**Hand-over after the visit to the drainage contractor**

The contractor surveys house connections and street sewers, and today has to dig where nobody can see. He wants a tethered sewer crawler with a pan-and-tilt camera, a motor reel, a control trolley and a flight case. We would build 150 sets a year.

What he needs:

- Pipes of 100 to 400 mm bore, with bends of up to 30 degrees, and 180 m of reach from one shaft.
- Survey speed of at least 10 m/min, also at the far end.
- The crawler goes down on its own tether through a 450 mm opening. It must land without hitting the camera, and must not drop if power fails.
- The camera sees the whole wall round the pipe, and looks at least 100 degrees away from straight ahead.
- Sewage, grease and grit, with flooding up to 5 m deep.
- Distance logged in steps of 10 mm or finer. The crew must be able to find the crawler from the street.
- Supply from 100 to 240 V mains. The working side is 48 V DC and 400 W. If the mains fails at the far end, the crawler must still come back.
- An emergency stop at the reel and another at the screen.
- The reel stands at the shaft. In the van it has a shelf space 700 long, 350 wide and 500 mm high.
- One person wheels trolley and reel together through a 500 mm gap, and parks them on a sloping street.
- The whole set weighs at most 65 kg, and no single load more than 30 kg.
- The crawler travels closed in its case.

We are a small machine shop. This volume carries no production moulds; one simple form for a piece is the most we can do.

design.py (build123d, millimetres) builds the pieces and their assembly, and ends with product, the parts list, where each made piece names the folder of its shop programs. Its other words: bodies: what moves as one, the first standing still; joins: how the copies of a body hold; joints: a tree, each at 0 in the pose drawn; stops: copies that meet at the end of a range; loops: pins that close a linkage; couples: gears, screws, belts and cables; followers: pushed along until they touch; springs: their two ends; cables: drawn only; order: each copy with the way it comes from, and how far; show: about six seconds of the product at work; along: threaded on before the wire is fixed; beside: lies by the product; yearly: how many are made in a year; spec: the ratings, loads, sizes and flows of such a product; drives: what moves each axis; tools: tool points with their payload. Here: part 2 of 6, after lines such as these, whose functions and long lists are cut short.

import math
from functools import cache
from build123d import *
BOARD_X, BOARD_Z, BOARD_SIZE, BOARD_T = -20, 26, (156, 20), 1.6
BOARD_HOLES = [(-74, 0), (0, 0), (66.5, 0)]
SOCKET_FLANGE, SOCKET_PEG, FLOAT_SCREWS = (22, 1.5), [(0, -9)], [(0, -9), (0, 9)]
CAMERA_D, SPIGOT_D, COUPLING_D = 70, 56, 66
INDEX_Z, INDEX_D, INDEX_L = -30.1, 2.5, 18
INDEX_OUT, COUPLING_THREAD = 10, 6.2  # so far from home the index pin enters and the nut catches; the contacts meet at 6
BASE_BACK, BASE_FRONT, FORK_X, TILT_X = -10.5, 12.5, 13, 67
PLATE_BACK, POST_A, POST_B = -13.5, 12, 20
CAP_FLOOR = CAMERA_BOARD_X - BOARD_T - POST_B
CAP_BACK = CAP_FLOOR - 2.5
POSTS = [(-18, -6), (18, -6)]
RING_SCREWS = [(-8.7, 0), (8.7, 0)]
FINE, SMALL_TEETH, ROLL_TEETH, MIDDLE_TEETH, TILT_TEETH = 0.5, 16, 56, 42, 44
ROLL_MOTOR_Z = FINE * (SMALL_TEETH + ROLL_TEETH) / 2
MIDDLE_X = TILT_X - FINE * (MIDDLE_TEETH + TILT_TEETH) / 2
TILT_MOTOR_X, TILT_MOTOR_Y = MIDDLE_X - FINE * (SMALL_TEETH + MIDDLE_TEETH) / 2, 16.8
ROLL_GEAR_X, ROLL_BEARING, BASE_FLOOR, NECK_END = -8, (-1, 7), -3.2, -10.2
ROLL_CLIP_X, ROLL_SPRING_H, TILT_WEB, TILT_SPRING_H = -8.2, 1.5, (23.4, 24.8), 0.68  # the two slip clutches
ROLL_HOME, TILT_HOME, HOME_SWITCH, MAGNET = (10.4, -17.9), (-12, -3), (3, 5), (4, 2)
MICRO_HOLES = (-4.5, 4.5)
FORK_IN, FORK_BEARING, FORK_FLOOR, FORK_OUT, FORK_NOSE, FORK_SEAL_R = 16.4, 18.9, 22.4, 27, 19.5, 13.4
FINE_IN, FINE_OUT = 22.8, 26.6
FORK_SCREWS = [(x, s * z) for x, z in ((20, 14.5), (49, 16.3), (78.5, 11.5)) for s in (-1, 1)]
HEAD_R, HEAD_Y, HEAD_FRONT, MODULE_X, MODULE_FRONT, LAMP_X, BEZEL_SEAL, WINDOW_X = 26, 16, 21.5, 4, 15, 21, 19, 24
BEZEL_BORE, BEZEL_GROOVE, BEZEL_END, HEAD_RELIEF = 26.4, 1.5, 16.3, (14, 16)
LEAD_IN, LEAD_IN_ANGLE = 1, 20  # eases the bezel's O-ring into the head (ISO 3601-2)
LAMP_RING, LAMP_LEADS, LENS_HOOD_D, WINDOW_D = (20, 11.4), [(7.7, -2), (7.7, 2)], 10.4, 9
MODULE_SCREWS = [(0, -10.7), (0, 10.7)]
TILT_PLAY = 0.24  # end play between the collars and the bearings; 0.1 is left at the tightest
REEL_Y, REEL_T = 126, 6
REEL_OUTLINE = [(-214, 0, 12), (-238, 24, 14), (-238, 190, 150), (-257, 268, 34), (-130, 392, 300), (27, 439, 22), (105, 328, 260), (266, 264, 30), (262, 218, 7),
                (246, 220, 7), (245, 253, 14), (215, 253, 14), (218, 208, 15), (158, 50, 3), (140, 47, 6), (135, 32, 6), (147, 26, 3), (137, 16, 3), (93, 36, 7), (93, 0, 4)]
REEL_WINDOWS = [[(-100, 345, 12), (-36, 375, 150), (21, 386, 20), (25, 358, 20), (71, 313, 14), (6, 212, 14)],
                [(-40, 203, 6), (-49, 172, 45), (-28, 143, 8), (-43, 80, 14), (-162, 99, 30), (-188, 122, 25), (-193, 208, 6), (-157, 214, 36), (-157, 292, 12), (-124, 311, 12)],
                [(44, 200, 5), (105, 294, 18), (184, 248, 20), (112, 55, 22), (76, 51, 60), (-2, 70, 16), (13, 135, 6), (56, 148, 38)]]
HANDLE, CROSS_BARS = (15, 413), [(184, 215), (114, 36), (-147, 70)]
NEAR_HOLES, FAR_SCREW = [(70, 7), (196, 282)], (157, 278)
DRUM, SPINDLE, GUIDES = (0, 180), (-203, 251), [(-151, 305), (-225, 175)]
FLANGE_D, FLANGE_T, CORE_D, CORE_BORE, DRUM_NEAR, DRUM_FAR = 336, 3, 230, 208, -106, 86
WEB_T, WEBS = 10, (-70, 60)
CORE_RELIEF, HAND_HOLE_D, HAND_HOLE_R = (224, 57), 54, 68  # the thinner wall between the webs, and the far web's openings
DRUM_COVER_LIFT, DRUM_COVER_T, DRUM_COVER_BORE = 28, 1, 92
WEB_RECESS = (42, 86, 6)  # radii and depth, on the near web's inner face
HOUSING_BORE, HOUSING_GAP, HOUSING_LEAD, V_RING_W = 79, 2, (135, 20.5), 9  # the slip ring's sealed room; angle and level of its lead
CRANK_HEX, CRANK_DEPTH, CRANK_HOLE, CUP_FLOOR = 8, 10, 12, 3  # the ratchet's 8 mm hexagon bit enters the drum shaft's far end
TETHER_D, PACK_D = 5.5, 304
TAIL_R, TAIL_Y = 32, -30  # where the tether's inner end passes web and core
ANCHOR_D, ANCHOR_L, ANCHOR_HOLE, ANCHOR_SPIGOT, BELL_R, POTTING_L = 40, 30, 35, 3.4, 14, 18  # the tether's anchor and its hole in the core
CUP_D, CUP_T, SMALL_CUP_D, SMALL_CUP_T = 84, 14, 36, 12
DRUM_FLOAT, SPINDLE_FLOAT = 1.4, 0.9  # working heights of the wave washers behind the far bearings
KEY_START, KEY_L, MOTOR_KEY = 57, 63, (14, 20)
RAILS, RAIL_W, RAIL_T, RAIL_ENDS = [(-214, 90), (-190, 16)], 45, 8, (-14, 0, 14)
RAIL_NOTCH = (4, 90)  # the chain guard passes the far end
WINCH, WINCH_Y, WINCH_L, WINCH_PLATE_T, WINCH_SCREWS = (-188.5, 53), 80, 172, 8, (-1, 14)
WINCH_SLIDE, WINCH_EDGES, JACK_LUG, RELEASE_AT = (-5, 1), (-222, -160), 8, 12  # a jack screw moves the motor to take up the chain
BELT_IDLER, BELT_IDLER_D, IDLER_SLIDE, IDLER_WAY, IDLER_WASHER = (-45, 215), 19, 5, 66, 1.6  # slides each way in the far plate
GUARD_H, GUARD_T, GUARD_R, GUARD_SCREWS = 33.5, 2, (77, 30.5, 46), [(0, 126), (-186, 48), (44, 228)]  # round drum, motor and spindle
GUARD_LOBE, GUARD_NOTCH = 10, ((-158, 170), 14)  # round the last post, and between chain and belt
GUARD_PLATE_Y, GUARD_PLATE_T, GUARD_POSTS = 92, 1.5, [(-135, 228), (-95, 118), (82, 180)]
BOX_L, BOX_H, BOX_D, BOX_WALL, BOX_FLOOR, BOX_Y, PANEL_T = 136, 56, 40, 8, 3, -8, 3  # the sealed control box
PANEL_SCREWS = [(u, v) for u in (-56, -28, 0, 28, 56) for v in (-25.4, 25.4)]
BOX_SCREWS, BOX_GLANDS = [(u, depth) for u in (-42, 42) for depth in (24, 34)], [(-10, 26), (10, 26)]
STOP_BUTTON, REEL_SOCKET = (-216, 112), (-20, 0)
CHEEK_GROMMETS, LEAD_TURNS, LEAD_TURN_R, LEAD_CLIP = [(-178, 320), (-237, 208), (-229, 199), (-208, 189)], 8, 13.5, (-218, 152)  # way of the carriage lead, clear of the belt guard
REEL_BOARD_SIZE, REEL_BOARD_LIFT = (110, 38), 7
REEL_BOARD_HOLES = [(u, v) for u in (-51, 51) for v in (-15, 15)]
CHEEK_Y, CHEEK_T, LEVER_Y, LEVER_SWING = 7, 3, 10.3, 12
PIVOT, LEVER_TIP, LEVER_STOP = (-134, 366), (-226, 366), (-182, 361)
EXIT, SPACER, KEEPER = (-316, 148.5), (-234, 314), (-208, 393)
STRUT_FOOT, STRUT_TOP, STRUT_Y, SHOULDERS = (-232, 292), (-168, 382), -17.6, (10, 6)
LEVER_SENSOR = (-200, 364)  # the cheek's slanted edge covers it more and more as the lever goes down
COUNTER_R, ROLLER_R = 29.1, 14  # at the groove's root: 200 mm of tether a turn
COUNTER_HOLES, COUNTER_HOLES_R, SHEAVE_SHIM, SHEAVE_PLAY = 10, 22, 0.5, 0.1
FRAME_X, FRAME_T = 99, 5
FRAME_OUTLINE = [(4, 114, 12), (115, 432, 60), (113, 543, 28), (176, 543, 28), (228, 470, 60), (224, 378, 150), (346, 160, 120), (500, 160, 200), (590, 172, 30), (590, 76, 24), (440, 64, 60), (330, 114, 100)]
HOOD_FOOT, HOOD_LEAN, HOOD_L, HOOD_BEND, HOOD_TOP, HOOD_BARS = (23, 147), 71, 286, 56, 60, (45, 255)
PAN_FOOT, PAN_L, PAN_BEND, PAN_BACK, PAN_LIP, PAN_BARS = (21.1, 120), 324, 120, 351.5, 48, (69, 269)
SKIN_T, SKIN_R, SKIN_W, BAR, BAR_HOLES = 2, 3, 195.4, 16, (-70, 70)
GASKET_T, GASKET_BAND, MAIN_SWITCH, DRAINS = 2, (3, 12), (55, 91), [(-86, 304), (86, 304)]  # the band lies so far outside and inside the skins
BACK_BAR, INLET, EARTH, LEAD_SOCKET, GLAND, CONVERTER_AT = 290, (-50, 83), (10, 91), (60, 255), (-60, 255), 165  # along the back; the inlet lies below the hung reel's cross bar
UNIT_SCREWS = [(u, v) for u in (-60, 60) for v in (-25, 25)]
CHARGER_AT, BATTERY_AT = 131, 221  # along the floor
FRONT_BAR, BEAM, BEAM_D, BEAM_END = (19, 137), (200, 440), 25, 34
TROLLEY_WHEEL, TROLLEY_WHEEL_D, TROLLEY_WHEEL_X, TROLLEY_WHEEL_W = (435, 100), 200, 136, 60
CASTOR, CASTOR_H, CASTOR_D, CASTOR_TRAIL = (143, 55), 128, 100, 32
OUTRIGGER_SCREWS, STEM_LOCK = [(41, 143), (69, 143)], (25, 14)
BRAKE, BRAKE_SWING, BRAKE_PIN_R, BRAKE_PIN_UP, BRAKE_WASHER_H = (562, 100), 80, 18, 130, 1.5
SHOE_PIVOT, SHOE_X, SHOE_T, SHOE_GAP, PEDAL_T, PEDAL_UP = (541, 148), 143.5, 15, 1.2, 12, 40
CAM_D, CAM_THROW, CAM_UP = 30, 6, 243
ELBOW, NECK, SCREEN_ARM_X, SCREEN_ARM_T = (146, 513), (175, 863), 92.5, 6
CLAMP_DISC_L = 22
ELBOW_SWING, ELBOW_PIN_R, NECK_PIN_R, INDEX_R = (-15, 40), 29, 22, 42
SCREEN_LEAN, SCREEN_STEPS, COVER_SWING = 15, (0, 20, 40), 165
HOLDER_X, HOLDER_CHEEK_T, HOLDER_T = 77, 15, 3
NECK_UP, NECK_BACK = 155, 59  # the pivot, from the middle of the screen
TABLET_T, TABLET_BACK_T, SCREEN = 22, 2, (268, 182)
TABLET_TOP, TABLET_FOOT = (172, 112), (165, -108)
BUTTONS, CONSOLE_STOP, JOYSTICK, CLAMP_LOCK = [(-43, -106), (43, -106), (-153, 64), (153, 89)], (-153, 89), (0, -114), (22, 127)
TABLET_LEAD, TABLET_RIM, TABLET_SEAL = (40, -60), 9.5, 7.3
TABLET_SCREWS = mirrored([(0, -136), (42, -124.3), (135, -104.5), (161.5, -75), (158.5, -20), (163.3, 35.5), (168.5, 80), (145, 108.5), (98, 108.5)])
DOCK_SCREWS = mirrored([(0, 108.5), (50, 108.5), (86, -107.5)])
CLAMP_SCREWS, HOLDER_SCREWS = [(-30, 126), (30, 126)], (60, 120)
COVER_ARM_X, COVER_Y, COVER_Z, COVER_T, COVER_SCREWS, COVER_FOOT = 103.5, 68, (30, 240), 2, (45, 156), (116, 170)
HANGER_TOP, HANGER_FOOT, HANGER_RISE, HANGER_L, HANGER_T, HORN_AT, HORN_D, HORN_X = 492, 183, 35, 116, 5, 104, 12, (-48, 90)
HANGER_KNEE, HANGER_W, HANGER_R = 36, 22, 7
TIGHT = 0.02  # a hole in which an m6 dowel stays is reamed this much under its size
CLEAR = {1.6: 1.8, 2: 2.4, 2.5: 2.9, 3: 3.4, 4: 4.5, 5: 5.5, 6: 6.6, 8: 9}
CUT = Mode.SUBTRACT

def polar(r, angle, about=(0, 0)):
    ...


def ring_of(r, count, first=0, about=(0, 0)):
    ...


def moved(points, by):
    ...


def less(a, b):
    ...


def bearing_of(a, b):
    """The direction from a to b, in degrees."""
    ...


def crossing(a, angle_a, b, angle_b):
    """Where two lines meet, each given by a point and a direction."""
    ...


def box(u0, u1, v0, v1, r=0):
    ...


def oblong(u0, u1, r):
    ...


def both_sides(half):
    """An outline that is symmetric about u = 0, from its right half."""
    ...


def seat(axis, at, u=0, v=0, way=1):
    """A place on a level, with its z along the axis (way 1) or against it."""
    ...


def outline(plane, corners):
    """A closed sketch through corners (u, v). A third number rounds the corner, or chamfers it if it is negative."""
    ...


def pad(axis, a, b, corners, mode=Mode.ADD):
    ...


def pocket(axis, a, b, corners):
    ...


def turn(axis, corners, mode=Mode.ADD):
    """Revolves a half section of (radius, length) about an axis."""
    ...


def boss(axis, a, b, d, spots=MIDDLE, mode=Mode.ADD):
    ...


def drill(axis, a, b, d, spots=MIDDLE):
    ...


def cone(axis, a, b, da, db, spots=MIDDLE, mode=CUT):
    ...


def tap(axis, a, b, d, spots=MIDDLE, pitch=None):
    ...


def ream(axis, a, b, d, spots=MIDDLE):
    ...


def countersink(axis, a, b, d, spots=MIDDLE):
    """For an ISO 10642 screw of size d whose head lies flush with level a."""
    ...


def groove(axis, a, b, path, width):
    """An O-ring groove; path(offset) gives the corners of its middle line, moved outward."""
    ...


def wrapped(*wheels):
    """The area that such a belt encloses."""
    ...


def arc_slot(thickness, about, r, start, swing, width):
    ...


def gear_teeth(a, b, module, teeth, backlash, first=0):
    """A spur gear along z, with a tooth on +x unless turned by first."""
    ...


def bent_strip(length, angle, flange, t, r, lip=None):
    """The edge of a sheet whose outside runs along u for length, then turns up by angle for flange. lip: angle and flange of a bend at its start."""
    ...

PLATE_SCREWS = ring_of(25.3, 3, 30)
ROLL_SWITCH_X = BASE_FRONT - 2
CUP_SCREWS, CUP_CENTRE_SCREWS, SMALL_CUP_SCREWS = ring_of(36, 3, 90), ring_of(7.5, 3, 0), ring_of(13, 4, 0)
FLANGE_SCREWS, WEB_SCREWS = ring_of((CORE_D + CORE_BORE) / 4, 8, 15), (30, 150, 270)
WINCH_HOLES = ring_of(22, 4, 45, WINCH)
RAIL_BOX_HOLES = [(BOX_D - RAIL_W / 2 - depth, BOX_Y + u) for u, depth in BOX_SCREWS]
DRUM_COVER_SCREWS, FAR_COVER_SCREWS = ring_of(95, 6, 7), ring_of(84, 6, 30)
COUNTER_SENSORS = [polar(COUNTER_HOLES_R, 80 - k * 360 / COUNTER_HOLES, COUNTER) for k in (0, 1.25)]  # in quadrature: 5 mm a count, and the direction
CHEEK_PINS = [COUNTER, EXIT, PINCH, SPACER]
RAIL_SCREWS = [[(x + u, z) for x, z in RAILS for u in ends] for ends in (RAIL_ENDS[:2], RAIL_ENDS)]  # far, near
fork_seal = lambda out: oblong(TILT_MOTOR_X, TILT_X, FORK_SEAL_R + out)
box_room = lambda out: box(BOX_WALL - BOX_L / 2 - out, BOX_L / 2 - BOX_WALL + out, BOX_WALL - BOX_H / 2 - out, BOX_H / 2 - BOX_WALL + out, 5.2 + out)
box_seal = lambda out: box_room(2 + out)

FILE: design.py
# ---- Camera

def make_camera_base():
    r, spigot, thread, (back, front) = CAMERA_D / 2, SPIGOT_D / 2 - 0.04, COUPLING_D / 2, ROLL_BEARING
    seat_r = 17.995  # K7, for a CRBH 208 crossed roller bearing
    with BuildPart() as base:
        turn("X", [(23, BASE_BACK), (spigot, BASE_BACK, -0.5), (spigot, -3.5), (26.4, -3.5), (26.4, -0.85), (spigot, -0.85), (spigot, 0), (thread, 0, -0.7), (thread, COUPLING_THREAD), (32.2, COUPLING_THREAD), (32.2, 8.2),
                   (r, 8.2), (r, BASE_FRONT, -0.4), (15, BASE_FRONT, -0.3), (15, 8.5), (12.5, 8.5), (12.5, front + 0.5), (15.5, front + 0.5), (15.5, front), (seat_r, front), (seat_r, back),
                   (18.7, back), (18.7, back - 1.1), (seat_r, back - 1.1), (seat_r, BASE_FLOOR, -0.3), (23, BASE_FLOOR)])
        tap("X", BASE_BACK, BASE_BACK + 3.6, 2, PLATE_SCREWS)
        drill("X", 0, INDEX_OUT + 0.5, INDEX_D + 0.2, [(0, INDEX_Z)])
        cone("X", INDEX_OUT + 0.5, INDEX_OUT + 1.3, INDEX_D + 0.2, 0, [(0, INDEX_Z)])
        drill("X", BASE_FLOOR, ROLL_SWITCH_X, HOME_SWITCH[0] + 0.1, [ROLL_HOME])
        cone("X", ROLL_SWITCH_X, ROLL_SWITCH_X + 0.93, HOME_SWITCH[0] + 0.1, 0, [ROLL_HOME])
    return base.part


def make_motor_plate():
    t = BASE_BACK - PLATE_BACK
    with BuildPart() as plate:
        boss("Z", 0, t, SPIGOT_D - 0.4)
        drill("Z", 0, t, 12.6)
        drill("Z", 0, t, 4.2, [(0, ROLL_MOTOR_Z)])
        drill("Z", 0, t, 4.2, [ROLL_HOME])  # for the lead of the home switch
        drill("Z", 0, t, CLEAR[1.6], [(u, ROLL_MOTOR_Z) for u in MICRO_HOLES])
        drill("Z", 0, t, 2, RING_SCREWS)
        drill("Z", 0, t, 2.5, POSTS)
        countersink("Z", 0, t, 2, PLATE_SCREWS)
    return plate.part


def make_camera_cap():
    with BuildPart() as cap:
        turn("X", [(5.5, CAP_BACK), (27.5, CAP_BACK, -1), (27.5, PLATE_BACK - 0.1), (26, PLATE_BACK - 0.1), (26, CAP_FLOOR), (5.5, CAP_FLOOR)])
        drill("X", CAP_BACK, CAP_FLOOR, 2, FLOAT_SCREWS)
        countersink("X", CAP_BACK, CAP_FLOOR, 2.5, POSTS)
    return cap.part


def magnet_seat(axis, at, way, spot):
    d, depth = MAGNET[0] + 0.1, MAGNET[1]
    drill(axis, at, at + way * depth, d, [spot])
    cone(axis, at + way * depth, at + way * (depth + 0.3 * d), d, 0, [spot])


def make_fork():
    r, taper, tilt = CAMERA_D / 2, math.radians(25), [(TILT_X, 0)]
    apex = TILT_X + FORK_NOSE / math.sin(taper)
    start = apex - (r + 1) / math.tan(taper)
    neck = 10.005  # k5, with a DIN 471 groove
    with BuildPart() as fork:
        turn("X", [(7, NECK_END), (neck, NECK_END, -0.2), (neck, ROLL_CLIP_X - 1.3), (9.5, ROLL_CLIP_X - 1.3), (9.5, ROLL_CLIP_X), (neck, ROLL_CLIP_X), (neck, ROLL_BEARING[1]),
                   (11, ROLL_BEARING[1], -0.3), (11, FORK_X), (r, FORK_X, -0.4), (r, TILT_X + FORK_NOSE), (0, TILT_X + FORK_NOSE), (0, 25), (7, 25)])
        pad("Y", -FORK_OUT, FORK_OUT, [(NECK_END, -r - 1), (start, -r - 1), (apex, 0, FORK_NOSE), (start, r + 1), (NECK_END, r + 1)], Mode.INTERSECT)
        pocket("X", TILT_X - HEAD_R - 0.5, apex, box(-FORK_IN, FORK_IN, -r, r))
        for s in (1, -1):
            pocket("Y", s * FORK_FLOOR, s * FORK_OUT, oblong(TILT_MOTOR_X, TILT_X, 12))  # gears on the left, leads on the right
            groove("Y", s * (FORK_OUT - 0.8), s * FORK_OUT, fork_seal, 1.4)
            drill("Y", s * FORK_BEARING, s * FORK_FLOOR, 11.99, tilt)  # N7, for an MR128 bearing
            drill("Y", s * (FORK_BEARING - 1.8), s * FORK_BEARING, 10.5, tilt)
            tap("Y", s * FORK_OUT, s * 22.5, 2, FORK_SCREWS)
        drill("Y", -FORK_OUT, FORK_OUT, 8.3, tilt)
        drill("Y", -FORK_FLOOR, TILT_MOTOR_Y, 18, [(TILT_MOTOR_X - 1, 0)])
        drill("Y", TILT_MOTOR_Y, FORK_FLOOR, 4.2, [(TILT_MOTOR_X, 0)])
        drill("Y", TILT_MOTOR_Y, FORK_FLOOR, CLEAR[1.6], [(TILT_MOTOR_X, z) for z in MICRO_HOLES])
        drill("Y", FORK_FLOOR - 2.5, FORK_FLOOR, 3.4, [(TILT_MOTOR_X, z) for z in MICRO_HOLES])
        ream("Y", FORK_FLOOR, FORK_FLOOR - 3.8, 3 - TIGHT, [(MIDDLE_X, 0)])
        drill("Y", -FORK_FLOOR, HOME_SWITCH[1] - FORK_FLOOR, HOME_SWITCH[0] + 0.1, moved([TILT_HOME], tilt[0]))
        magnet_seat("X", FORK_X, 1, ROLL_HOME)
    return fork.part


def make_fork_cover():
    r = FORK_NOSE - 0.3
    with BuildPart() as cover:
        pad("Z", 0, 2, [(FORK_X + 1, -r, 6), (TILT_X + r, -r, r), (TILT_X + r, r, r), (FORK_X + 1, r, 6)])
        countersink("Z", 2, 0, 2, FORK_SCREWS)
    return cover.part


def make_head():
    bore, (back, front) = BEZEL_BORE / 2, HEAD_RELIEF
    mouth = bore + LEAD_IN * math.tan(math.radians(LEAD_IN_ANGLE))
    with BuildPart() as head:
        Sphere(HEAD_R, rotation=(0, 90, 0))
        pad("Z", -HEAD_R, HEAD_R, box(-23, HEAD_FRONT, -HEAD_Y, HEAD_Y), Mode.INTERSECT)
        turn("X", [(0, -8), (9, -8), (9, MODULE_X), (12.6, MODULE_X), (12.6, back), (bore, back), (bore, front), (13, front), (13, BEZEL_SEAL), (bore, BEZEL_SEAL),
                   (bore, HEAD_FRONT - LEAD_IN, 1), (mouth, HEAD_FRONT), (0, HEAD_FRONT)], CUT)
        drill("Y", -HEAD_Y, HEAD_Y, 7)
        tap("X", MODULE_X, MODULE_X - 3.6, 1.6, MODULE_SCREWS)
        magnet_seat("Y", -HEAD_Y, 1, TILT_HOME)
    return head.part


def make_bezel():
    flank = BEZEL_SEAL + BEZEL_GROOVE
    with BuildPart() as bezel:  # the groove's flank keeps the O-ring behind the head's lead-in
        turn("Z", [(10.2, BEZEL_END), (13, BEZEL_END, -0.5), (13, BEZEL_SEAL), (12.4, BEZEL_SEAL), (12.4, flank), (13, flank), (13, HEAD_FRONT),
                   (14.6, HEAD_FRONT), (14.6, HEAD_R, -1.8), (11.03, HEAD_R), (11.03, WINDOW_X), (10.2, WINDOW_X)])
    return bezel.part


def make_lamp_carrier():
    outside, bore = (d / 2 for d in LAMP_RING)
    with BuildPart() as carrier:  # leads the lamps' heat into the head
        turn("Z", [(10.2, 10), (12.56, 10, -0.3), (12.56, HEAD_RELIEF[1]), (outside, HEAD_RELIEF[1]), (outside, LAMP_X), (bore, LAMP_X), (bore, MODULE_FRONT), (10.2, MODULE_FRONT)])
        drill("Z", MODULE_FRONT, LAMP_X, 3, LAMP_LEADS)
    return carrier.part


def make_lens_hood():
    with BuildPart() as hood:  # keeps the lamps' light out of the lens and its window
        turn("Z", [(4.15, 20), (5.55, 20, -0.3), (5.55, WINDOW_X), (LENS_HOOD_D / 2, WINDOW_X), (LENS_HOOD_D / 2, HEAD_R), (WINDOW_D / 2 + 0.05, HEAD_R), (WINDOW_D / 2 + 0.05, WINDOW_X), (4.15, WINDOW_X)])
    return hood.part


def make_roll_gear():
    with BuildPart() as gear:  # a wave spring presses it on the bearing's inner ring; it slips there at 0.4 N m
        gear_teeth(ROLL_GEAR_X, ROLL_GEAR_X + 4, FINE, ROLL_TEETH, 0.04)
        boss("Z", ROLL_GEAR_X + 4, ROLL_BEARING[0], 24)
        drill("Z", ROLL_GEAR_X, ROLL_BEARING[0], 20.06)
        drill("Z", ROLL_GEAR_X, ROLL_CLIP_X + ROLL_SPRING_H, 25)
    return gear.part


def make_tilt_shaft():
    collar, clip, end = FORK_FLOOR + TILT_PLAY / 2, TILT_WEB[1] + TILT_SPRING_H, FORK_OUT - 0.25
    with BuildPart() as shaft:  # pressed in to its shoulder with the head on an anvil and the fork hanging free; with a DIN 471 groove
        turn("Z", [(0, 9.5), (3.515, 9.5, -0.4), (3.515, HEAD_Y), (4, HEAD_Y, -0.2), (4, collar), (4.6, collar), (4.6, collar + 0.2), (6, collar + 0.2), (6, TILT_WEB[0]),
                   (2.985, TILT_WEB[0]), (2.985, clip - 0.1), (2.85, clip - 0.1), (2.85, clip + 0.7), (2.985, clip + 0.7), (2.985, end), (0, end)])
        tap("Z", end, end - 8, 3)  # for a puller
    return shaft.part


def make_tilt_gear():
    with BuildPart() as gear:  # a disc spring presses it on the shaft's collar; it slips there at 0.3 N m
        gear_teeth(FINE_IN, FINE_OUT, FINE, TILT_TEETH, 0.04)
        drill("Z", FINE_IN, TILT_WEB[0], 13)
        drill("Z", TILT_WEB[1], FINE_OUT, 13)
        drill("Z", FINE_IN, FINE_OUT, 6)
    return gear.part


def make_backing_ring():
    with BuildPart() as ring:  # the O-ring groove's inner wall; it bears on the outer ring only
        turn("Z", [(4.05, 0), (5.97, 0), (5.97, 1), (5.25, 1), (5.25, 0.8), (4.05, 0.8)])
    return ring.part


def make_tilt_idler():
    with BuildPart() as gear:
        gear_teeth(FINE_IN, FINE_OUT, FINE, MIDDLE_TEETH, 0.04)
        boss("Z", FORK_FLOOR + 0.1, FINE_IN, 6)
        drill("Z", FORK_FLOOR, FINE_OUT, 3.03)
    return gear.part


def make_trunnion():
    collar = FORK_FLOOR + TILT_PLAY / 2
    with BuildPart() as trunnion:  # pressed in to its shoulder against the tilt shaft's end; its M5 for a puller lies deep, where the leads run straight
        turn("Z", [(2.1, 9.5), (3.515, 9.5, -0.4), (3.515, HEAD_Y), (4, HEAD_Y, -0.2), (4, collar), (4.6, collar), (4.6, collar + 0.9), (2.6, collar + 0.9, -0.6), (2.6, 21), (2.5, 21), (2.5, 16.5), (2.1, 16.5)])
    return trunnion.part


def bare_board(corners, holes, d):
    with BuildPart() as board:
        pad("Z", 0, BOARD_T, corners)
        drill("Z", 0, BOARD_T, d, holes)
    return board.part


def make_crawler_board():
    return bare_board(box(-BOARD_SIZE[0] / 2, BOARD_SIZE[0] / 2, -BOARD_SIZE[1] / 2, BOARD_SIZE[1] / 2, 1), BOARD_HOLES, 2.2)


def make_camera_board():
    return bare_board(both_sides([(21.5, -9.5), (24, 0), (22, 11), (11, 22)]), [(u, -v) for u, v in POSTS], 2.7)


def make_lamp_board():
    return tube(*LAMP_RING, 1)


# ---- Reel

def reel_plate(outside, inside, rail_screws):
    """What both plates share; outside and inside are the levels of their two faces."""
    pad("Z", 0, REEL_T, REEL_OUTLINE)
    for window in REEL_WINDOWS:
        pocket("Z", 0, REEL_T, window)
    countersink("Z", outside, inside, 6, [HANDLE, *CROSS_BARS])
    countersink("Z", outside, inside, 5, GUIDES)
    countersink("Z", outside, inside, 4, rail_screws)


def make_near_plate():
    with BuildPart() as plate:
        reel_plate(REEL_T, 0, RAIL_SCREWS[1])
        countersink("Z", REEL_T, 0, 4, moved(CUP_SCREWS + CUP_CENTRE_SCREWS, DRUM))
        countersink("Z", REEL_T, 0, 3, moved(SMALL_CUP_SCREWS, SPINDLE))
        drill("Z", 0, REEL_T, 9, [SPINDLE])
        drill("Z", 0, REEL_T, 4, NEAR_HOLES)
    return plate.part


def make_far_plate():
    with BuildPart() as plate:  # its bearing cups sit outside, clear of the chain and belt
        reel_plate(0, REEL_T, RAIL_SCREWS[0])
        boss("Z", 0, REEL_T, 32, [BELT_IDLER])
        with BuildSketch():
            SlotCenterPoint(BELT_IDLER, polar(IDLER_SLIDE, IDLER_WAY, BELT_IDLER), 8.4)
        extrude(amount=REEL_T, mode=CUT)
        countersink("Z", REEL_T, 0, 4, moved(CUP_SCREWS, DRUM))
        countersink("Z", REEL_T, 0, 3, moved(SMALL_CUP_SCREWS, SPINDLE))
        drill("Z", 0, REEL_T, 29, [DRUM])
        drill("Z", 0, REEL_T, 17, [SPINDLE])
        drill("Z", 0, REEL_T, 22.3, [STOP_BUTTON])  # IEC 60947 hole
        drill("Z", 0, REEL_T, 3, [*GUARD_SCREWS, LEAD_CLIP])
        drill("Z", 0, REEL_T, 5, [FAR_SCREW])
    return plate.part


def guard_plan(inset):
    drum, notch = (DRUM, GUARD_R[0]), (GUARD_NOTCH[0], -GUARD_NOTCH[1])
    rounds = [*(((WINCH[0] + u, WINCH[1]), GUARD_R[1]) for u in WINCH_SLIDE), drum, (GUARD_POSTS[-1], GUARD_LOBE), drum, (SPINDLE, GUARD_R[2]), notch]
    return wrapped(*((centre, r - inset) for centre, r in rounds))


def guard_form(inset, top):
    """The belt guard's outside, or with an inset its inside, with 3 degrees of draft."""
    with BuildPart() as form:
        extrude(Pos(0, 0, inset) * guard_plan(inset), top - inset, dir=(0, 0, 1), taper=-3)
        fillet(form.edges().group_by(Axis.Z)[0], 4.5 - inset)
    return form.part


def make_belt_guard():
    with BuildPart() as guard:  # its floor lies on the far plate
        add(guard_form(0, GUARD_H))
        add(guard_form(GUARD_T, GUARD_H), mode=CUT)
        drill("Z", 0, GUARD_T, 30, [DRUM, BELT_IDLER])
        drill("Z", 0, GUARD_T, 17, [SPINDLE, CROSS_BARS[2]])
        drill("Z", 0, GUARD_T, CLEAR[3] + 0.2, GUARD_SCREWS + GUARD_POSTS)
    return guard.part


def make_guard_plate():
    with BuildPart() as plate:  # shuts the guard toward the drum
        extrude(guard_plan(-2), GUARD_PLATE_T, dir=(0, 0, 1))
        drill("Z", 0, GUARD_PLATE_T, 28, [DRUM, SPINDLE])
        drill("Z", 0, GUARD_PLATE_T, 22, [(WINCH[0] + sum(WINCH_SLIDE) / 2, WINCH[1])])
        drill("Z", 0, GUARD_PLATE_T, 17, [CROSS_BARS[2]])
        drill("Z", 0, GUARD_PLATE_T, 3, GUARD_POSTS)  # for self-clinching studs
    return plate.part


def tie_bar(d, length, thread, depth):
    with BuildPart() as bar:
        boss("Z", -length / 2, length / 2, d)
        for s in (1, -1):
            tap("Z", s * length / 2, s * (length / 2 - depth), thread)
    return bar.part


def make_guard_post():
    return tie_bar(7, REEL_Y - GUARD_T - GUARD_PLATE_Y, 3, 10)


def make_handle():
    return tie_bar(25, 2 * REEL_Y, 6, 16)


def make_cross_bar():
    return tie_bar(16, 2 * REEL_Y, 6, 16)


def make_guide_rod():
    return tie_bar(12, 2 * REEL_Y, 5, 12)


def make_rail():
    with BuildPart() as rail:
        pad("Y", -REEL_Y, REEL_Y, box(-RAIL_W / 2, RAIL_W / 2, -RAIL_T / 2, RAIL_T / 2))
        pocket("Z", -RAIL_T / 2, RAIL_T / 2, box(RAIL_NOTCH[0], RAIL_W, RAIL_NOTCH[1], REEL_Y + 10, 2.2))
        for s, ends in ((1, RAIL_ENDS[:2]), (-1, RAIL_ENDS)):
            tap("Y", s * REEL_Y, s * (REEL_Y - 11), 4, [(u, 0) for u in ends])
        for u in WINCH_SCREWS:  # the motor slides here
            pocket("Z", -RAIL_T / 2, RAIL_T / 2, moved(oblong(*WINCH_SLIDE, CLEAR[4] / 2), (u, WINCH_Y + WINCH_PLATE_T / 2)))
        drill("Z", -RAIL_T / 2, RAIL_T / 2, CLEAR[3], RAIL_BOX_HOLES)
    return rail.part


def make_winch_plate():
    top, foot, (back, front) = RAILS[0][1] - RAIL_T / 2, RAILS[1][1] + RAIL_T / 2, WINCH_EDGES
    with BuildPart() as plate:
        pad("Z", 0, WINCH_PLATE_T, [(back, foot - 10, 2), (back + JACK_LUG, foot - 10, 2), (back + JACK_LUG, foot), (front, foot, 2), (front, top, 2), (back, top, 2)])
        drill("X", back, back + JACK_LUG, 4, [(RAILS[1][1], WINCH_PLATE_T / 2)])  # the jack screw bears on the lower rail's edge
        drill("Z", 0, WINCH_PLATE_T, 32.2, [WINCH])
        countersink("Z", 0, WINCH_PLATE_T, 4, WINCH_HOLES)
        for (x, _), edge, depth in zip(RAILS, (top, foot), (-9, 9)):
            tap("Y", edge, edge + depth, 4, [(x + u, WINCH_PLATE_T / 2) for u in WINCH_SCREWS])
    return plate.part


def make_control_box():
    u, v = REEL_BOARD_HOLES[-1]
    with BuildPart() as case:  # x across the reel, y up, z from its back to its open front
        pad("Z", 0, BOX_D, box(-BOX_L / 2, BOX_L / 2, -BOX_H / 2, BOX_H / 2, 4))
        pocket("Z", REEL_BOARD_LIFT, BOX_D, box_room(0))
        for half_l, half_h in ((u - 3.6, BOX_H / 2 - BOX_WALL), (BOX_L / 2 - BOX_WALL, v - 3.6)):
            pocket("Z", BOX_FLOOR, REEL_BOARD_LIFT, box(-half_l, half_l, -half_h, half_h, 5.2))  # leaves a ledge under each corner of the board
        tap("Z", REEL_BOARD_LIFT, REEL_BOARD_LIFT - 4.2, 3, REEL_BOARD_HOLES)
        groove("Z", BOX_D - 1.2, BOX_D, box_seal, 2)
        tap("Z", BOX_D, BOX_D - 5.9, 3, PANEL_SCREWS)
        tap("Y", -BOX_H / 2, 5 - BOX_H / 2, 3, BOX_SCREWS)
        drill("X", -BOX_L / 2, BOX_L / 2, 12, BOX_GLANDS)  # M12 x 1.5
    return case.part


def make_reel_panel():
    with BuildPart() as panel:  # the control box's lid
        pad("Z", 0, PANEL_T, box(-BOX_L / 2 - 1, BOX_L / 2 + 1, -BOX_H / 2 - 2.5, BOX_H / 2 + 2.5, 5))
        drill("Z", 0, PANEL_T, CLEAR[3], PANEL_SCREWS)
        drill("Z", 0, PANEL_T, 20.2, [REEL_SOCKET])
    return panel.part


def cup_seat(floor):
    """H7, for a 6902 bearing."""
    return [(14.005, CUP_T, -0.4), (14.005, CUP_T - 7), (12, CUP_T - 7), (12, floor), (0, floor)]


def make_bearing_cup():
    with BuildPart() as cup:
        turn("Z", [(0, 0), (CUP_D / 2, 0, -0.5), (CUP_D / 2, CUP_T, -0.5), *cup_seat(CUP_FLOOR)])
        drill("Z", 0, CUP_FLOOR, CRANK_HOLE)
        drill("Z", 0, CUP_T, 4, CUP_SCREWS)
    return cup.part


def make_slip_ring_housing():
    length = REEL_Y + WEBS[0] - HOUSING_GAP
    with BuildPart() as housing:  # the near bearing's cup; a V-ring on its mouth seals it against the drum's web
        turn("Z", [(0, 0), (CUP_D / 2, 0, -0.5), (CUP_D / 2, length, -0.5), (HOUSING_BORE / 2, length, -0.5), (HOUSING_BORE / 2, CUP_T), *cup_seat(CUP_T - 8.5)])
        drill("Z", 0, CUP_T, 4, [(u, -v) for u, v in CUP_SCREWS + CUP_CENTRE_SCREWS])
        with Locations(radial(HOUSING_LEAD[0], CUP_D / 2, HOUSING_LEAD[1])):
            drill("Z", 0, -4, 8)
    return housing.part


def make_spindle_cup():
    t = SMALL_CUP_T
    with BuildPart() as cup:  # H7, for a 688 bearing
        turn("Z", [(6.5, 0), (SMALL_CUP_D / 2, 0, -0.5), (SMALL_CUP_D / 2, t, -0.5), (8.005, t, -0.4), (8.005, t - 5), (6.5, t - 5)])
        drill("Z", 0, t, 3, SMALL_CUP_SCREWS)
    return cup.part


def make_drum_shaft():
    near, far, r, journal = CUP_T - REEL_Y, REEL_Y + REEL_T - DRUM_FLOAT, 9.985, 7.505
    with BuildPart() as shaft:
        turn("Z", [(0, near - 7), (journal, near - 7, -0.5), (journal, near), (9.5, near), (9.5, near + 1.5), (r, near + 2), (r, WEBS[0] + WEB_T), (12, WEBS[0] + WEB_T, -0.3), (12, WEBS[1], -0.3), (r, WEBS[1]),
                   (r, far - 2), (9.5, far - 1.5), (9.5, far), (journal, far), (journal, far + 7, -0.5), (0, far + 7)])
        pocket("X", 6.5, 12, box(-3, 3, KEY_START, KEY_START + KEY_L, 3))  # DIN 6885 keyway, 6 wide
        drill("Z", far + 7, far + 5 - CRANK_DEPTH, CRANK_HEX)
        hexagon(far + 7, far + 7 - CRANK_DEPTH, CRANK_HEX + 0.1, CUT)
    return shaft.part


def radial(angle, r, z):
    """A place on a cylinder about z, with its own z pointing outward."""
    return Rot(0, 0, angle) * seat("X", r, 0, z)


def make_drum_core():
    with BuildPart() as core:
        boss("Z", DRUM_NEAR, DRUM_FAR, CORE_D)
        drill("Z", DRUM_NEAR, DRUM_FAR, CORE_BORE)
        drill("Z", -CORE_RELIEF[1], CORE_RELIEF[1], CORE_RELIEF[0])
        tap("Z", DRUM_NEAR, DRUM_NEAR + 10, 4, FLANGE_SCREWS)
        tap("Z", DRUM_FAR, DRUM_FAR - 10, 4, FLANGE_SCREWS)
        with Locations(*(radial(a, CORE_D / 2, z + WEB_T / 2) for a in WEB_SCREWS for z in WEBS)):
            countersink("Z", 0, -13, 5)
        drill("X", 100, CORE_D / 2, ANCHOR_HOLE, [(0, TAIL_Y)])  # the tether's inner end comes through here
    return core.part


def drum_web():
    r = CORE_BORE / 2 - 0.25
    boss("Z", 0, WEB_T, 2 * r)
    drill("Z", 0, WEB_T, 20)
    with Locations(*(radial(a, r, WEB_T / 2) for a in WEB_SCREWS)):
        tap("Z", 0, -10.5, 5)


def make_drum_web():
    with BuildPart() as web:
        drum_web()
        turn("Z", box(*WEB_RECESS[:2], WEB_T - WEB_RECESS[2], WEB_T), CUT)
        drill("Z", 0, WEB_T, 10, [(TAIL_R, 0)])
        drill("Z", 0, WEB_T, 3, DRUM_COVER_SCREWS)
    return web.part


def make_far_web():
    with BuildPart() as web:
        drum_web()
        pocket("Z", 0, WEB_T, box(0, 12.8, -3, 3))  # DIN 6885 keyway, 6 wide
        drill("Z", 0, WEB_T, HAND_HOLE_D, ring_of(HAND_HOLE_R, 6))  # the tether's anchor goes in here
        drill("Z", 0, WEB_T, 3, FAR_COVER_SCREWS)
    return web.part


def make_far_cover():
    with BuildPart() as cover:  # keeps fingers out of the far web's openings
        boss("Z", 0, DRUM_COVER_T, CORE_BORE - 4)
        drill("Z", 0, DRUM_COVER_T, 27)
        drill("Z", 0, DRUM_COVER_T, CLEAR[3], FAR_COVER_SCREWS)
    return cover.part

def make_drum_cover():
    with BuildPart() as cover:  # keeps jets and grit off the V-ring
        boss("Z", 0, DRUM_COVER_T, CORE_BORE - 1)
        drill("Z", 0, DRUM_COVER_T, DRUM_COVER_BORE)
        drill("Z", 0, DRUM_COVER_T, CLEAR[3], DRUM_COVER_SCREWS)
    return cover.part


def make_tether_anchor():
    shoulder, spigot = ANCHOR_D / 2, ANCHOR_HOLE / 2 - 0.04
    with BuildPart() as anchor:  # its shoulder bears inside the core
        turn("Z", [(0, -ANCHOR_L), (8, -ANCHOR_L, -0.5), (8, -9), (15, -2), (shoulder, -2), (shoulder, 0), (spigot, 0), (spigot, ANCHOR_SPIGOT, -0.4), (0, ANCHOR_SPIGOT)])
        turn("Z", [(0, -ANCHOR_L), (3, -ANCHOR_L), (3, ANCHOR_SPIGOT, BELL_R), (shoulder, ANCHOR_SPIGOT), (0, ANCHOR_SPIGOT + 1)], CUT)  # the bell mouth leads the tether onto the core
        turn("Z", moved([(0, 0), (6, 0), (6, 3), (4, POTTING_L), (0, POTTING_L)], (0, -ANCHOR_L)), CUT)  # the tether's aramid braid is potted in this cone
    return anchor.part


def make_drum_flange():
    with BuildPart() as flange:
        boss("Z", 0, FLANGE_T, FLANGE_D)
        drill("Z", 0, FLANGE_T, CORE_BORE)
        countersink("Z", FLANGE_T, 0, 4, FLANGE_SCREWS)
    return flange.part


def make_cheek():
    with BuildPart() as cheek:
        pad("Z", 0, CHEEK_T, [(-116, 384, 14), (-112, 336, 10), (-133, 290, 14), (-180, 238, 20), (-208, 157, 14), (-242, 158, 8), (-254, 142, 10), (-322, 134, 14), (-338, 156, 14), (-312, 178, 20),
                              (-302, 218, 30), (-253, 262, 30), (-250, 334, 10), (-202, 334, 8), (-197, 374, 10)])
        pocket("Z", 0, CHEEK_T, box(-225, -221, 313, 327, 2))
        drill("Z", 0, CHEEK_T, 18.2, GUIDES)
        pocket("Z", 0, CHEEK_T, moved(box(-11.1, 11.1, -11.1, 11.1, 7), SPINDLE))  # keeps the nut from turning
        drill("Z", 0, CHEEK_T, 8.03, [PIVOT])
        drill("Z", 0, CHEEK_T, 7, CHEEK_GROMMETS)
        arc_slot(CHEEK_T, PIVOT, math.dist(PIVOT, LEVER_STOP), bearing_of(PIVOT, LEVER_STOP), LEVER_SWING, 8.2)
        drill("Z", 0, CHEEK_T, CLEAR[3], CHEEK_PINS)
        drill("Z", 0, CHEEK_T, 4, COUNTER_SENSORS)
        drill("Z", 0, CHEEK_T, 3, [STRUT_FOOT])
    return cheek.part


def make_lever_plate():
    with BuildPart() as lever:
        pad("Z", 0, CHEEK_T, [(-245, 366, 14), (-229, 394, 25), (-165, 408, 120), (-104, 388, 20), (-108, 357, 14), (-155, 338, 14), (-180, 353, 30), (-238, 351, 12)])
        with BuildSketch():
            SlotCenterPoint((-195, 378), (-206, 380), 6)
        extrude(amount=CHEEK_T, mode=CUT)
        drill("Z", 0, CHEEK_T, CLEAR[3], [PIVOT, LEVER_TIP, LEVER_STOP])
        pocket("Z", 0, CHEEK_T, [(-166, 373, 1.5), (-154, 363, 1.5), (-152, 384, 1.5)])
        drill("Z", 0, CHEEK_T, 2.5, [KEEPER])
        drill("Z", 0, CHEEK_T, 4, [LEVER_SENSOR])
        drill("Z", 0, CHEEK_T, 3, [STRUT_TOP])
    return lever.part


def carriage_pin(half):
    with BuildPart() as pin:  # g6, for the sheaves' bearings
        turn("Z", [(1.5, -half), (3.993, -half, -0.3), (3.993, half, -0.3), (1.5, half)])
    return pin.part


def make_cheek_pin():
    return carriage_pin(CHEEK_Y)


def make_lever_pin():
    return carriage_pin(LEVER_Y)


def make_guide_bush():
    with BuildPart() as bush:
        turn("Z", [(6.05, -18), (9.05, -18, -0.5), (9.05, -CHEEK_Y), (11, -CHEEK_Y), (11, CHEEK_Y), (9.05, CHEEK_Y), (9.05, 18, -0.5), (6.05, 18)])
    return bush.part


def sheave(root, room=CHEEK_Y):
    """A wheel for the tether, with a 90 degree groove whose flanks carry it at root. It runs between plates at plus and minus room."""
    half, hub, rim, apex = CHEEK_Y - 0.3, room - 0.3, root + 3, root - 0.21 * TETHER_D
    seat_r, floor = 7.995, room - SHEAVE_PLAY - SHEAVE_SHIM - 5  # N7, for a 688 bearing in each face
    side = [(rim, half, -0.3), *([(10.5, half), (10.5, hub)] if hub > half else []), (seat_r, hub, -0.3), (seat_r, floor), (6.75, floor)]
    turn("Z", [(apex + 0.8, 0.8), (rim, rim - apex), *side, *((p[0], -p[1], *p[2:]) for p in side[::-1]), (rim, apex - rim), (apex + 0.8, -0.8)])


def bearing_spacer(room):
    """Lies between the inner rings of a sheave's bearings, so that no thrust of fitting goes through their balls."""
    half = room - SHEAVE_PLAY - SHEAVE_SHIM - 5
    with BuildPart() as spacer:
        turn("Z", box(4.05, 5.25, -half, half))
    return spacer.part


def make_sheave_spacer():
    return bearing_spacer(CHEEK_Y)


def make_tip_spacer():
    return bearing_spacer(LEVER_Y)


def make_counter_wheel():
    with BuildPart() as wheel:
        sheave(COUNTER_R)
        drill("Z", -CHEEK_Y, CHEEK_Y, 7, ring_of(COUNTER_HOLES_R, COUNTER_HOLES))  # the sensors count these
    return wheel.part


def make_exit_roller():
    with BuildPart() as roller:
        sheave(ROLLER_R)
    return roller.part


def make_tip_roller():
    with BuildPart() as roller:
        sheave(ROLLER_R, LEVER_Y)
    return roller.part


def make_reel_board():
    return bare_board(box(-REEL_BOARD_SIZE[0] / 2, REEL_BOARD_SIZE[0] / 2, -REEL_BOARD_SIZE[1] / 2, REEL_BOARD_SIZE[1] / 2, 2), REEL_BOARD_HOLES, 3.2)


# ---- Trolley

HOOD = Pos(0, *HOOD_FOOT) * Rot(HOOD_LEAN, 0, 0) * Rot(0, 180, 0)  # y up the front, z inward
PAN = Pos(0, *PAN_FOOT)  # y along the floor, z inward
BACK = Pos(0, PAN_L, 0) * Rot(PAN_BEND, 0, 0)  # on the pan: y up its back, z inward
HOOD_STRIPS = [Pos(0, 10, SKIN_T), Pos(0, HOOD_L, 0) * Rot(HOOD_BEND, 0, 0) * Pos(0, HOOD_TOP - 7, SKIN_T)]  # the pan's two edges press them from 7 to 5
BARS = [*(HOOD * Pos(0, v, SKIN_T + BAR / 2) for v in HOOD_BARS), *(PAN * Pos(0, v, SKIN_T + BAR / 2) for v in PAN_BARS), PAN * BACK * Pos(0, BACK_BAR, SKIN_T + BAR / 2)]
BAR_ENDS = [(bar.position.Y, bar.position.Z) for bar in BARS]
ELBOW_PIN, NECK_PIN, INDEX_PIN = polar(ELBOW_PIN_R, -90, ELBOW), polar(NECK_PIN_R, 90, NECK), polar(INDEX_R, -90, NECK)
PEDAL_X, COLLAR_IN, CAM_AT = SHOE_X + SHOE_T + 0.5, FRAME_X - BRAKE_WASHER_H - PEDAL_T, polar(CAM_THROW, CAM_UP, BRAKE)
BRAKE_HUBS = [(BRAKE_PIN_UP, COLLAR_IN + PEDAL_T / 2), (CAM_UP, SHOE_X + SHOE_T / 2), (PEDAL_UP, PEDAL_X + PEDAL_T / 2)]
HOLDER_BACK = TABLET_T + TABLET_BACK_T + HOLDER_T
HORN = Pos(0, HANGER_FOOT + HANGER_KNEE, HANGER_TOP) * Rot(HANGER_RISE, 0, 0) * Pos(0, HORN_AT, 0)  # under the hanger's upper end


def make_side_frame():
    with BuildPart() as frame:
        pad("Z", 0, FRAME_T, FRAME_OUTLINE)
        drill("Z", 0, FRAME_T, CLEAR[5], [*BAR_ENDS, FRONT_BAR])
        drill("Z", 0, FRAME_T, CLEAR[6], OUTRIGGER_SCREWS)
        drill("Z", 0, FRAME_T, 8.2, [BEAM, ELBOW])
        drill("Z", 0, FRAME_T, 20.2, [TROLLEY_WHEEL])
        drill("Z", 0, FRAME_T, 12.25, [BRAKE, SHOE_PIVOT])
        arc_slot(FRAME_T, ELBOW, ELBOW_PIN_R, -90 - ELBOW_SWING[1], ELBOW_SWING[1] - ELBOW_SWING[0], 5.2)
        arc_slot(FRAME_T, BRAKE, BRAKE_PIN_R, BRAKE_PIN_UP - BRAKE_SWING, BRAKE_SWING, 5.2)
    return frame.part


def make_side_gasket():
    knee, heel = polar(HOOD_L, HOOD_LEAN, HOOD_FOOT), (PAN_FOOT[0] + PAN_L, PAN_FOOT[1])
    skins = outline(Plane.XY, [(*crossing(PAN_FOOT, 0, knee, HOOD_LEAN), 5), (*heel, 5), (*crossing(heel, PAN_BEND, knee, HOOD_LEAN - HOOD_BEND), 2), (*knee, 5)])
    with BuildPart() as gasket:  # the edges of hood and pan press it from 2 to 1.3
        with BuildSketch():
            offset(skins, GASKET_BAND[0])
            offset(skins, -GASKET_BAND[1], mode=CUT)
            for end, lean in zip(BAR_ENDS, (HOOD_LEAN, HOOD_LEAN, 0, 0, PAN_BEND)):
                with Locations(end):
                    Rectangle(BAR, BAR, rotation=lean, mode=CUT)
        extrude(amount=GASKET_T)
        drill("Z", 0, GASKET_T, 12.4, [FRONT_BAR])
    return gasket.part


def make_square_bar():
    with BuildPart() as bar:
        pad("X", -FRAME_X, FRAME_X, box(-BAR / 2, BAR / 2, -BAR / 2, BAR / 2))
        for s in (1, -1):
            tap("X", s * FRAME_X, s * (FRAME_X - 12), 5)
        tap("Z", -BAR / 2, -BAR / 2 + 9, 3, [(x, 0) for x in BAR_HOLES])
    return bar.part


def make_front_bar():
    return tie_bar(12, 2 * FRAME_X, 5, 12)


def make_beam():
    return tie_bar(BEAM_D, 2 * FRAME_X, 8, 18)


def make_beam_end():
    with BuildPart() as end:  # the reel's hooks hang on it
        turn("Z", [(4.2, 0), (BEAM_D / 2, 0), (BEAM_D / 2, BEAM_END - 5), (17, BEAM_END - 5, -0.5), (17, BEAM_END, -1), (7, BEAM_END), (7, BEAM_END - 9), (4.2, BEAM_END - 9)])
    return end.part


def make_hood():
    with BuildPart() as hood:
        pad("X", -SKIN_W / 2, SKIN_W / 2, bent_strip(HOOD_L, HOOD_BEND, HOOD_TOP, SKIN_T, SKIN_R))
        countersink("Z", 0, SKIN_T, 3, [(x, v) for x in BAR_HOLES for v in HOOD_BARS])
    return hood.part


def make_front_glass():
    with BuildPart() as glass:
        pad("Z", -3, 0, box(-SKIN_W / 2, SKIN_W / 2, 0, HOOD_L - 2.7, 1))
    return glass.part


def make_pan():
    with BuildPart() as pan:
        pad("X", -SKIN_W / 2, SKIN_W / 2, bent_strip(PAN_L, PAN_BEND, PAN_BACK, SKIN_T, SKIN_R, (180 - HOOD_LEAN, PAN_LIP)))
        drill("Z", 0, SKIN_T, CLEAR[3], [(x, v) for x in BAR_HOLES for v in PAN_BARS] + moved(UNIT_SCREWS, (0, CHARGER_AT)) + moved(UNIT_SCREWS, (0, BATTERY_AT)))
        drill("Z", 0, SKIN_T, 4, DRAINS)
        with Locations(BACK):
            drill("Z", 0, SKIN_T, CLEAR[3], [(x, BACK_BAR) for x in BAR_HOLES] + moved(UNIT_SCREWS, (0, CONVERTER_AT)))
            drill("Z", 0, SKIN_T, 20.2, [LEAD_SOCKET, MAIN_SWITCH])
            drill("Z", 0, SKIN_T, 12.3, [GLAND])
            drill("Z", 0, SKIN_T, CLEAR[4], [EARTH])  # the earth stud's seat is masked in anodising, and its toothed washer bites into bare metal
            drill("Z", 0, SKIN_T, 27.2, [INLET])
    return pan.part


def make_outrigger():
    x, y = CASTOR
    with BuildPart() as block:
        pad("Z", CASTOR_H, CASTOR_H + 30, [(FRAME_X + FRAME_T, y - 27), (x + 22, y - 27, -16), (x + 22, y + 27, -16), (FRAME_X + FRAME_T, y + 27)])
        tap("Z", CASTOR_H, CASTOR_H + 22, 10, [CASTOR])
        tap("X", FRAME_X + FRAME_T, FRAME_X + FRAME_T + 13, 6, OUTRIGGER_SCREWS)
        with Locations(*(Pos(x, y, CASTOR_H) * radial(angle, *STEM_LOCK) for angle in (-45, 45))):
            drill("Z", 0, -STEM_LOCK[0], 8)  # a set screw in the front one locks the castor's stem
    return block.part


def make_trolley_axle():
    return tie_bar(20, 2 * (TROLLEY_WHEEL_X + TROLLEY_WHEEL_W) + 0.6, 8, 16)


def make_wheel_spacer():
    return tube(28, 20.4, TROLLEY_WHEEL_X - FRAME_X - FRAME_T - 0.2)


def make_brake_shaft():
    with BuildPart() as shaft:
        boss("Z", -PEDAL_X - PEDAL_T, PEDAL_X + PEDAL_T, 12)
        with Locations(*(radial(angle + 90, 6, s * z) for angle, z in BRAKE_HUBS for s in (1, -1))):
            drill("Z", 0, -12, 4)
    return shaft.part


def brake_lever(corners, t, across="Y"):
    pad("Z", 0, t, corners)
    drill("Z", 0, t, 12.03)
    drill(across, -15, 15, 4, [(0, t / 2)])  # for its spring pin


def make_brake_shoe():
    face, r = TROLLEY_WHEEL[0] + TROLLEY_WHEEL_D / 2 + SHOE_GAP - SHOE_PIVOT[0], CAM_D / 2 + 0.1
    with BuildPart() as shoe:  # the cam presses it 2 into the tyre, whose drag goes into the shoe's own pivot
        brake_lever([(-12, 12, 10), (12, 12, 10), (12, -10, 10), (40, -26, 14), (40, -78, 18), (face, -78, 8), (face, -20, 10), (-12, -10, 8)], SHOE_T, "X")
        pocket("Z", 0, SHOE_T, moved(box(-r, r, -r - 1, r + 10, r), less(CAM_AT, SHOE_PIVOT)))
    return shoe.part


def make_brake_cam():
    with BuildPart() as cam:  # it stops 13 degrees past centre
        brake_lever(moved(oblong(0, 0, CAM_D / 2), (CAM_THROW, 0)), SHOE_T)
    return cam.part


def make_shoe_rod():
    with BuildPart() as rod:
        boss("Z", -SHOE_X - SHOE_T, SHOE_X + SHOE_T, 12)
        drill("X", -6, 6, 4, [(0, s * (SHOE_X + SHOE_T / 2)) for s in (1, -1)])
    return rod.part


def make_shoe_spacer():
    return tube(18, 12.5, SHOE_X - FRAME_X - FRAME_T - 0.2)


def make_brake_collar():
    with BuildPart() as collar:  # its pin runs in the frame's slot, whose ends are the stops
        brake_lever([(-13, -13, 12), (8, -13, 20), (25, -6, 5), (25, 6, 5), (8, 13, 20), (-13, 13, 12)], PEDAL_T)
        drill("Z", 0, PEDAL_T, 5 - TIGHT, [(BRAKE_PIN_R, 0)])
    return collar.part


def make_brake_pedal():
    with BuildPart() as pedal:
        brake_lever([(-12, -12, 9), (10, -12, 60), (75, -5, 4), (75, 5, 4), (10, 12, 60), (-12, 12, 9)], PEDAL_T)
    return pedal.part


def make_screen_arm():
    (y0, z0), (y1, z1) = ELBOW, NECK
    with BuildPart() as arm:
        pad("Z", 0, SCREEN_ARM_T, [(y0 - 26, z0 - 38, 24), (y0 + 26, z0 - 38, 24), (y1 + 20, z1 - 176, 600), (y1 + 31, z1 + 30, 28), (y1 - 29, z1 + 30, 28), (y1 - 16, z1 - 176, 600)])
        pocket("Z", 0, SCREEN_ARM_T, moved(box(-4.25, 4.25, -4.25, 4.25, 0.3), ELBOW))  # takes the neck of a DIN 603 M8 bolt
        drill("Z", 0, SCREEN_ARM_T, 8.2, [NECK])
        drill("Z", 0, SCREEN_ARM_T, 5 - TIGHT, [ELBOW_PIN, NECK_PIN])
        drill("Z", 0, SCREEN_ARM_T, 10, [INDEX_PIN])
    return arm.part


def make_clamp_disc():
    with BuildPart() as disc:  # its neck sets the lever outside the hung reel's plate
        turn("Z", [(4.25, 0), (22, 0), (22, 6, -0.5), (8, 6, 1), (8, CLAMP_DISC_L, -0.3), (4.25, CLAMP_DISC_L)])
    return disc.part


def make_friction_disc():
    return tube(30, 8.4, COVER_ARM_X - SCREEN_ARM_X - SCREEN_ARM_T)


def make_pivot_bar():
    with BuildPart() as bar:
        turn("Z", [(0, -126), (4, -126, -0.8), (4, -SCREEN_ARM_X), (8, -SCREEN_ARM_X, -0.5), (8, SCREEN_ARM_X, -0.5), (4, SCREEN_ARM_X), (4, 126, -0.8), (0, 126)])
    return bar.part


def make_holder_cheek():
    face, t = HOLDER_BACK - NECK_BACK, HOLDER_CHEEK_T
    with BuildPart() as cheek:  # about the pivot: x toward the back, y up the screen
        pad("Z", 0, t, [(face, 31, 28), (face, -105), (face + 16, -105, 6), (face + 22, -54, 15), (50, -48, 16), (33, 31, 28)])
        drill("Z", 0, t, 16.2)
        arc_slot(t, (0, 0), NECK_PIN_R, 90 + SCREEN_LEAN, SCREEN_STEPS[-1], 5.2)
        drill("Z", 0, t, 5.1, [polar(INDEX_R, SCREEN_LEAN + step - 90) for step in SCREEN_STEPS])
        tap("X", face, face + 10, 4, [(v - NECK_UP, t / 2) for v in HOLDER_SCREWS])
    return cheek.part


def make_holder():
    x = HOLDER_X + HOLDER_CHEEK_T
    with BuildPart() as holder:
        pad("Z", 0, HOLDER_T, box(-x, x, -114, 135, 6))
        pocket("Z", 0, HOLDER_T, box(-62, 62, -85, 85, 15))
        countersink("Z", HOLDER_T, 0, 4, [(s * (x - HOLDER_CHEEK_T / 2), v) for s in (-1, 1) for v in HOLDER_SCREWS])
        drill("Z", 0, HOLDER_T, CLEAR[3], DOCK_SCREWS)
        drill("Z", 0, HOLDER_T, CLEAR[4], CLAMP_SCREWS)
    return holder.part


def make_top_clamp():
    top, back = TABLET_TOP[1] + 0.2, -TABLET_T - TABLET_BACK_T
    with BuildPart() as clamp:
        pad("X", -74, 74, [(top, back), (157, back), (157, 4, -12), (102, 4, -2), (102, 0.1), (top, 0.1)])
        pad("Z", back, 4, box(-74, 74, 102, 157, 5), Mode.INTERSECT)
        tap("Z", back, back + 11, 4, CLAMP_SCREWS)
        ream("Z", 4, -8, 10, [CLAMP_LOCK])
    return clamp.part


def tablet_outline(inset=0):
    (u1, v1), (u0, v0) = TABLET_TOP, TABLET_FOOT
    return both_sides([(0, -145 + 1.07 * inset, 70 - inset), (92 - inset / 5, v0 + inset, 60 + inset), (u0 - inset, v0 + inset, 18 - inset), (u0 - inset, -58, 60), (u0 - 3 - inset, -40, 60),
                       (u0 - 3 - inset, 10, 200), (u1 - inset, 62, 60), (u1 - inset, v1 - inset, 18 - inset)])


def tablet_seal(out):
    return tablet_outline(TABLET_SEAL - out)


def make_tablet_shell():
    with BuildPart() as shell:
        pad("Z", -TABLET_T, 0, tablet_outline())
        pocket("Z", -TABLET_T, -3, tablet_outline(TABLET_RIM))
        groove("Z", -TABLET_T, 1.2 - TABLET_T, tablet_seal, 2)
        pocket("Z", -3, 0, box(-SCREEN[0] / 2, SCREEN[0] / 2, -SCREEN[1] / 2, SCREEN[1] / 2, 3.2))
        drill("Z", -3, 0, 12.2, [*BUTTONS, CONSOLE_STOP, JOYSTICK])
        tap("Z", -TABLET_T, -TABLET_T + 8, 3, TABLET_SCREWS + DOCK_SCREWS)
    return shell.part
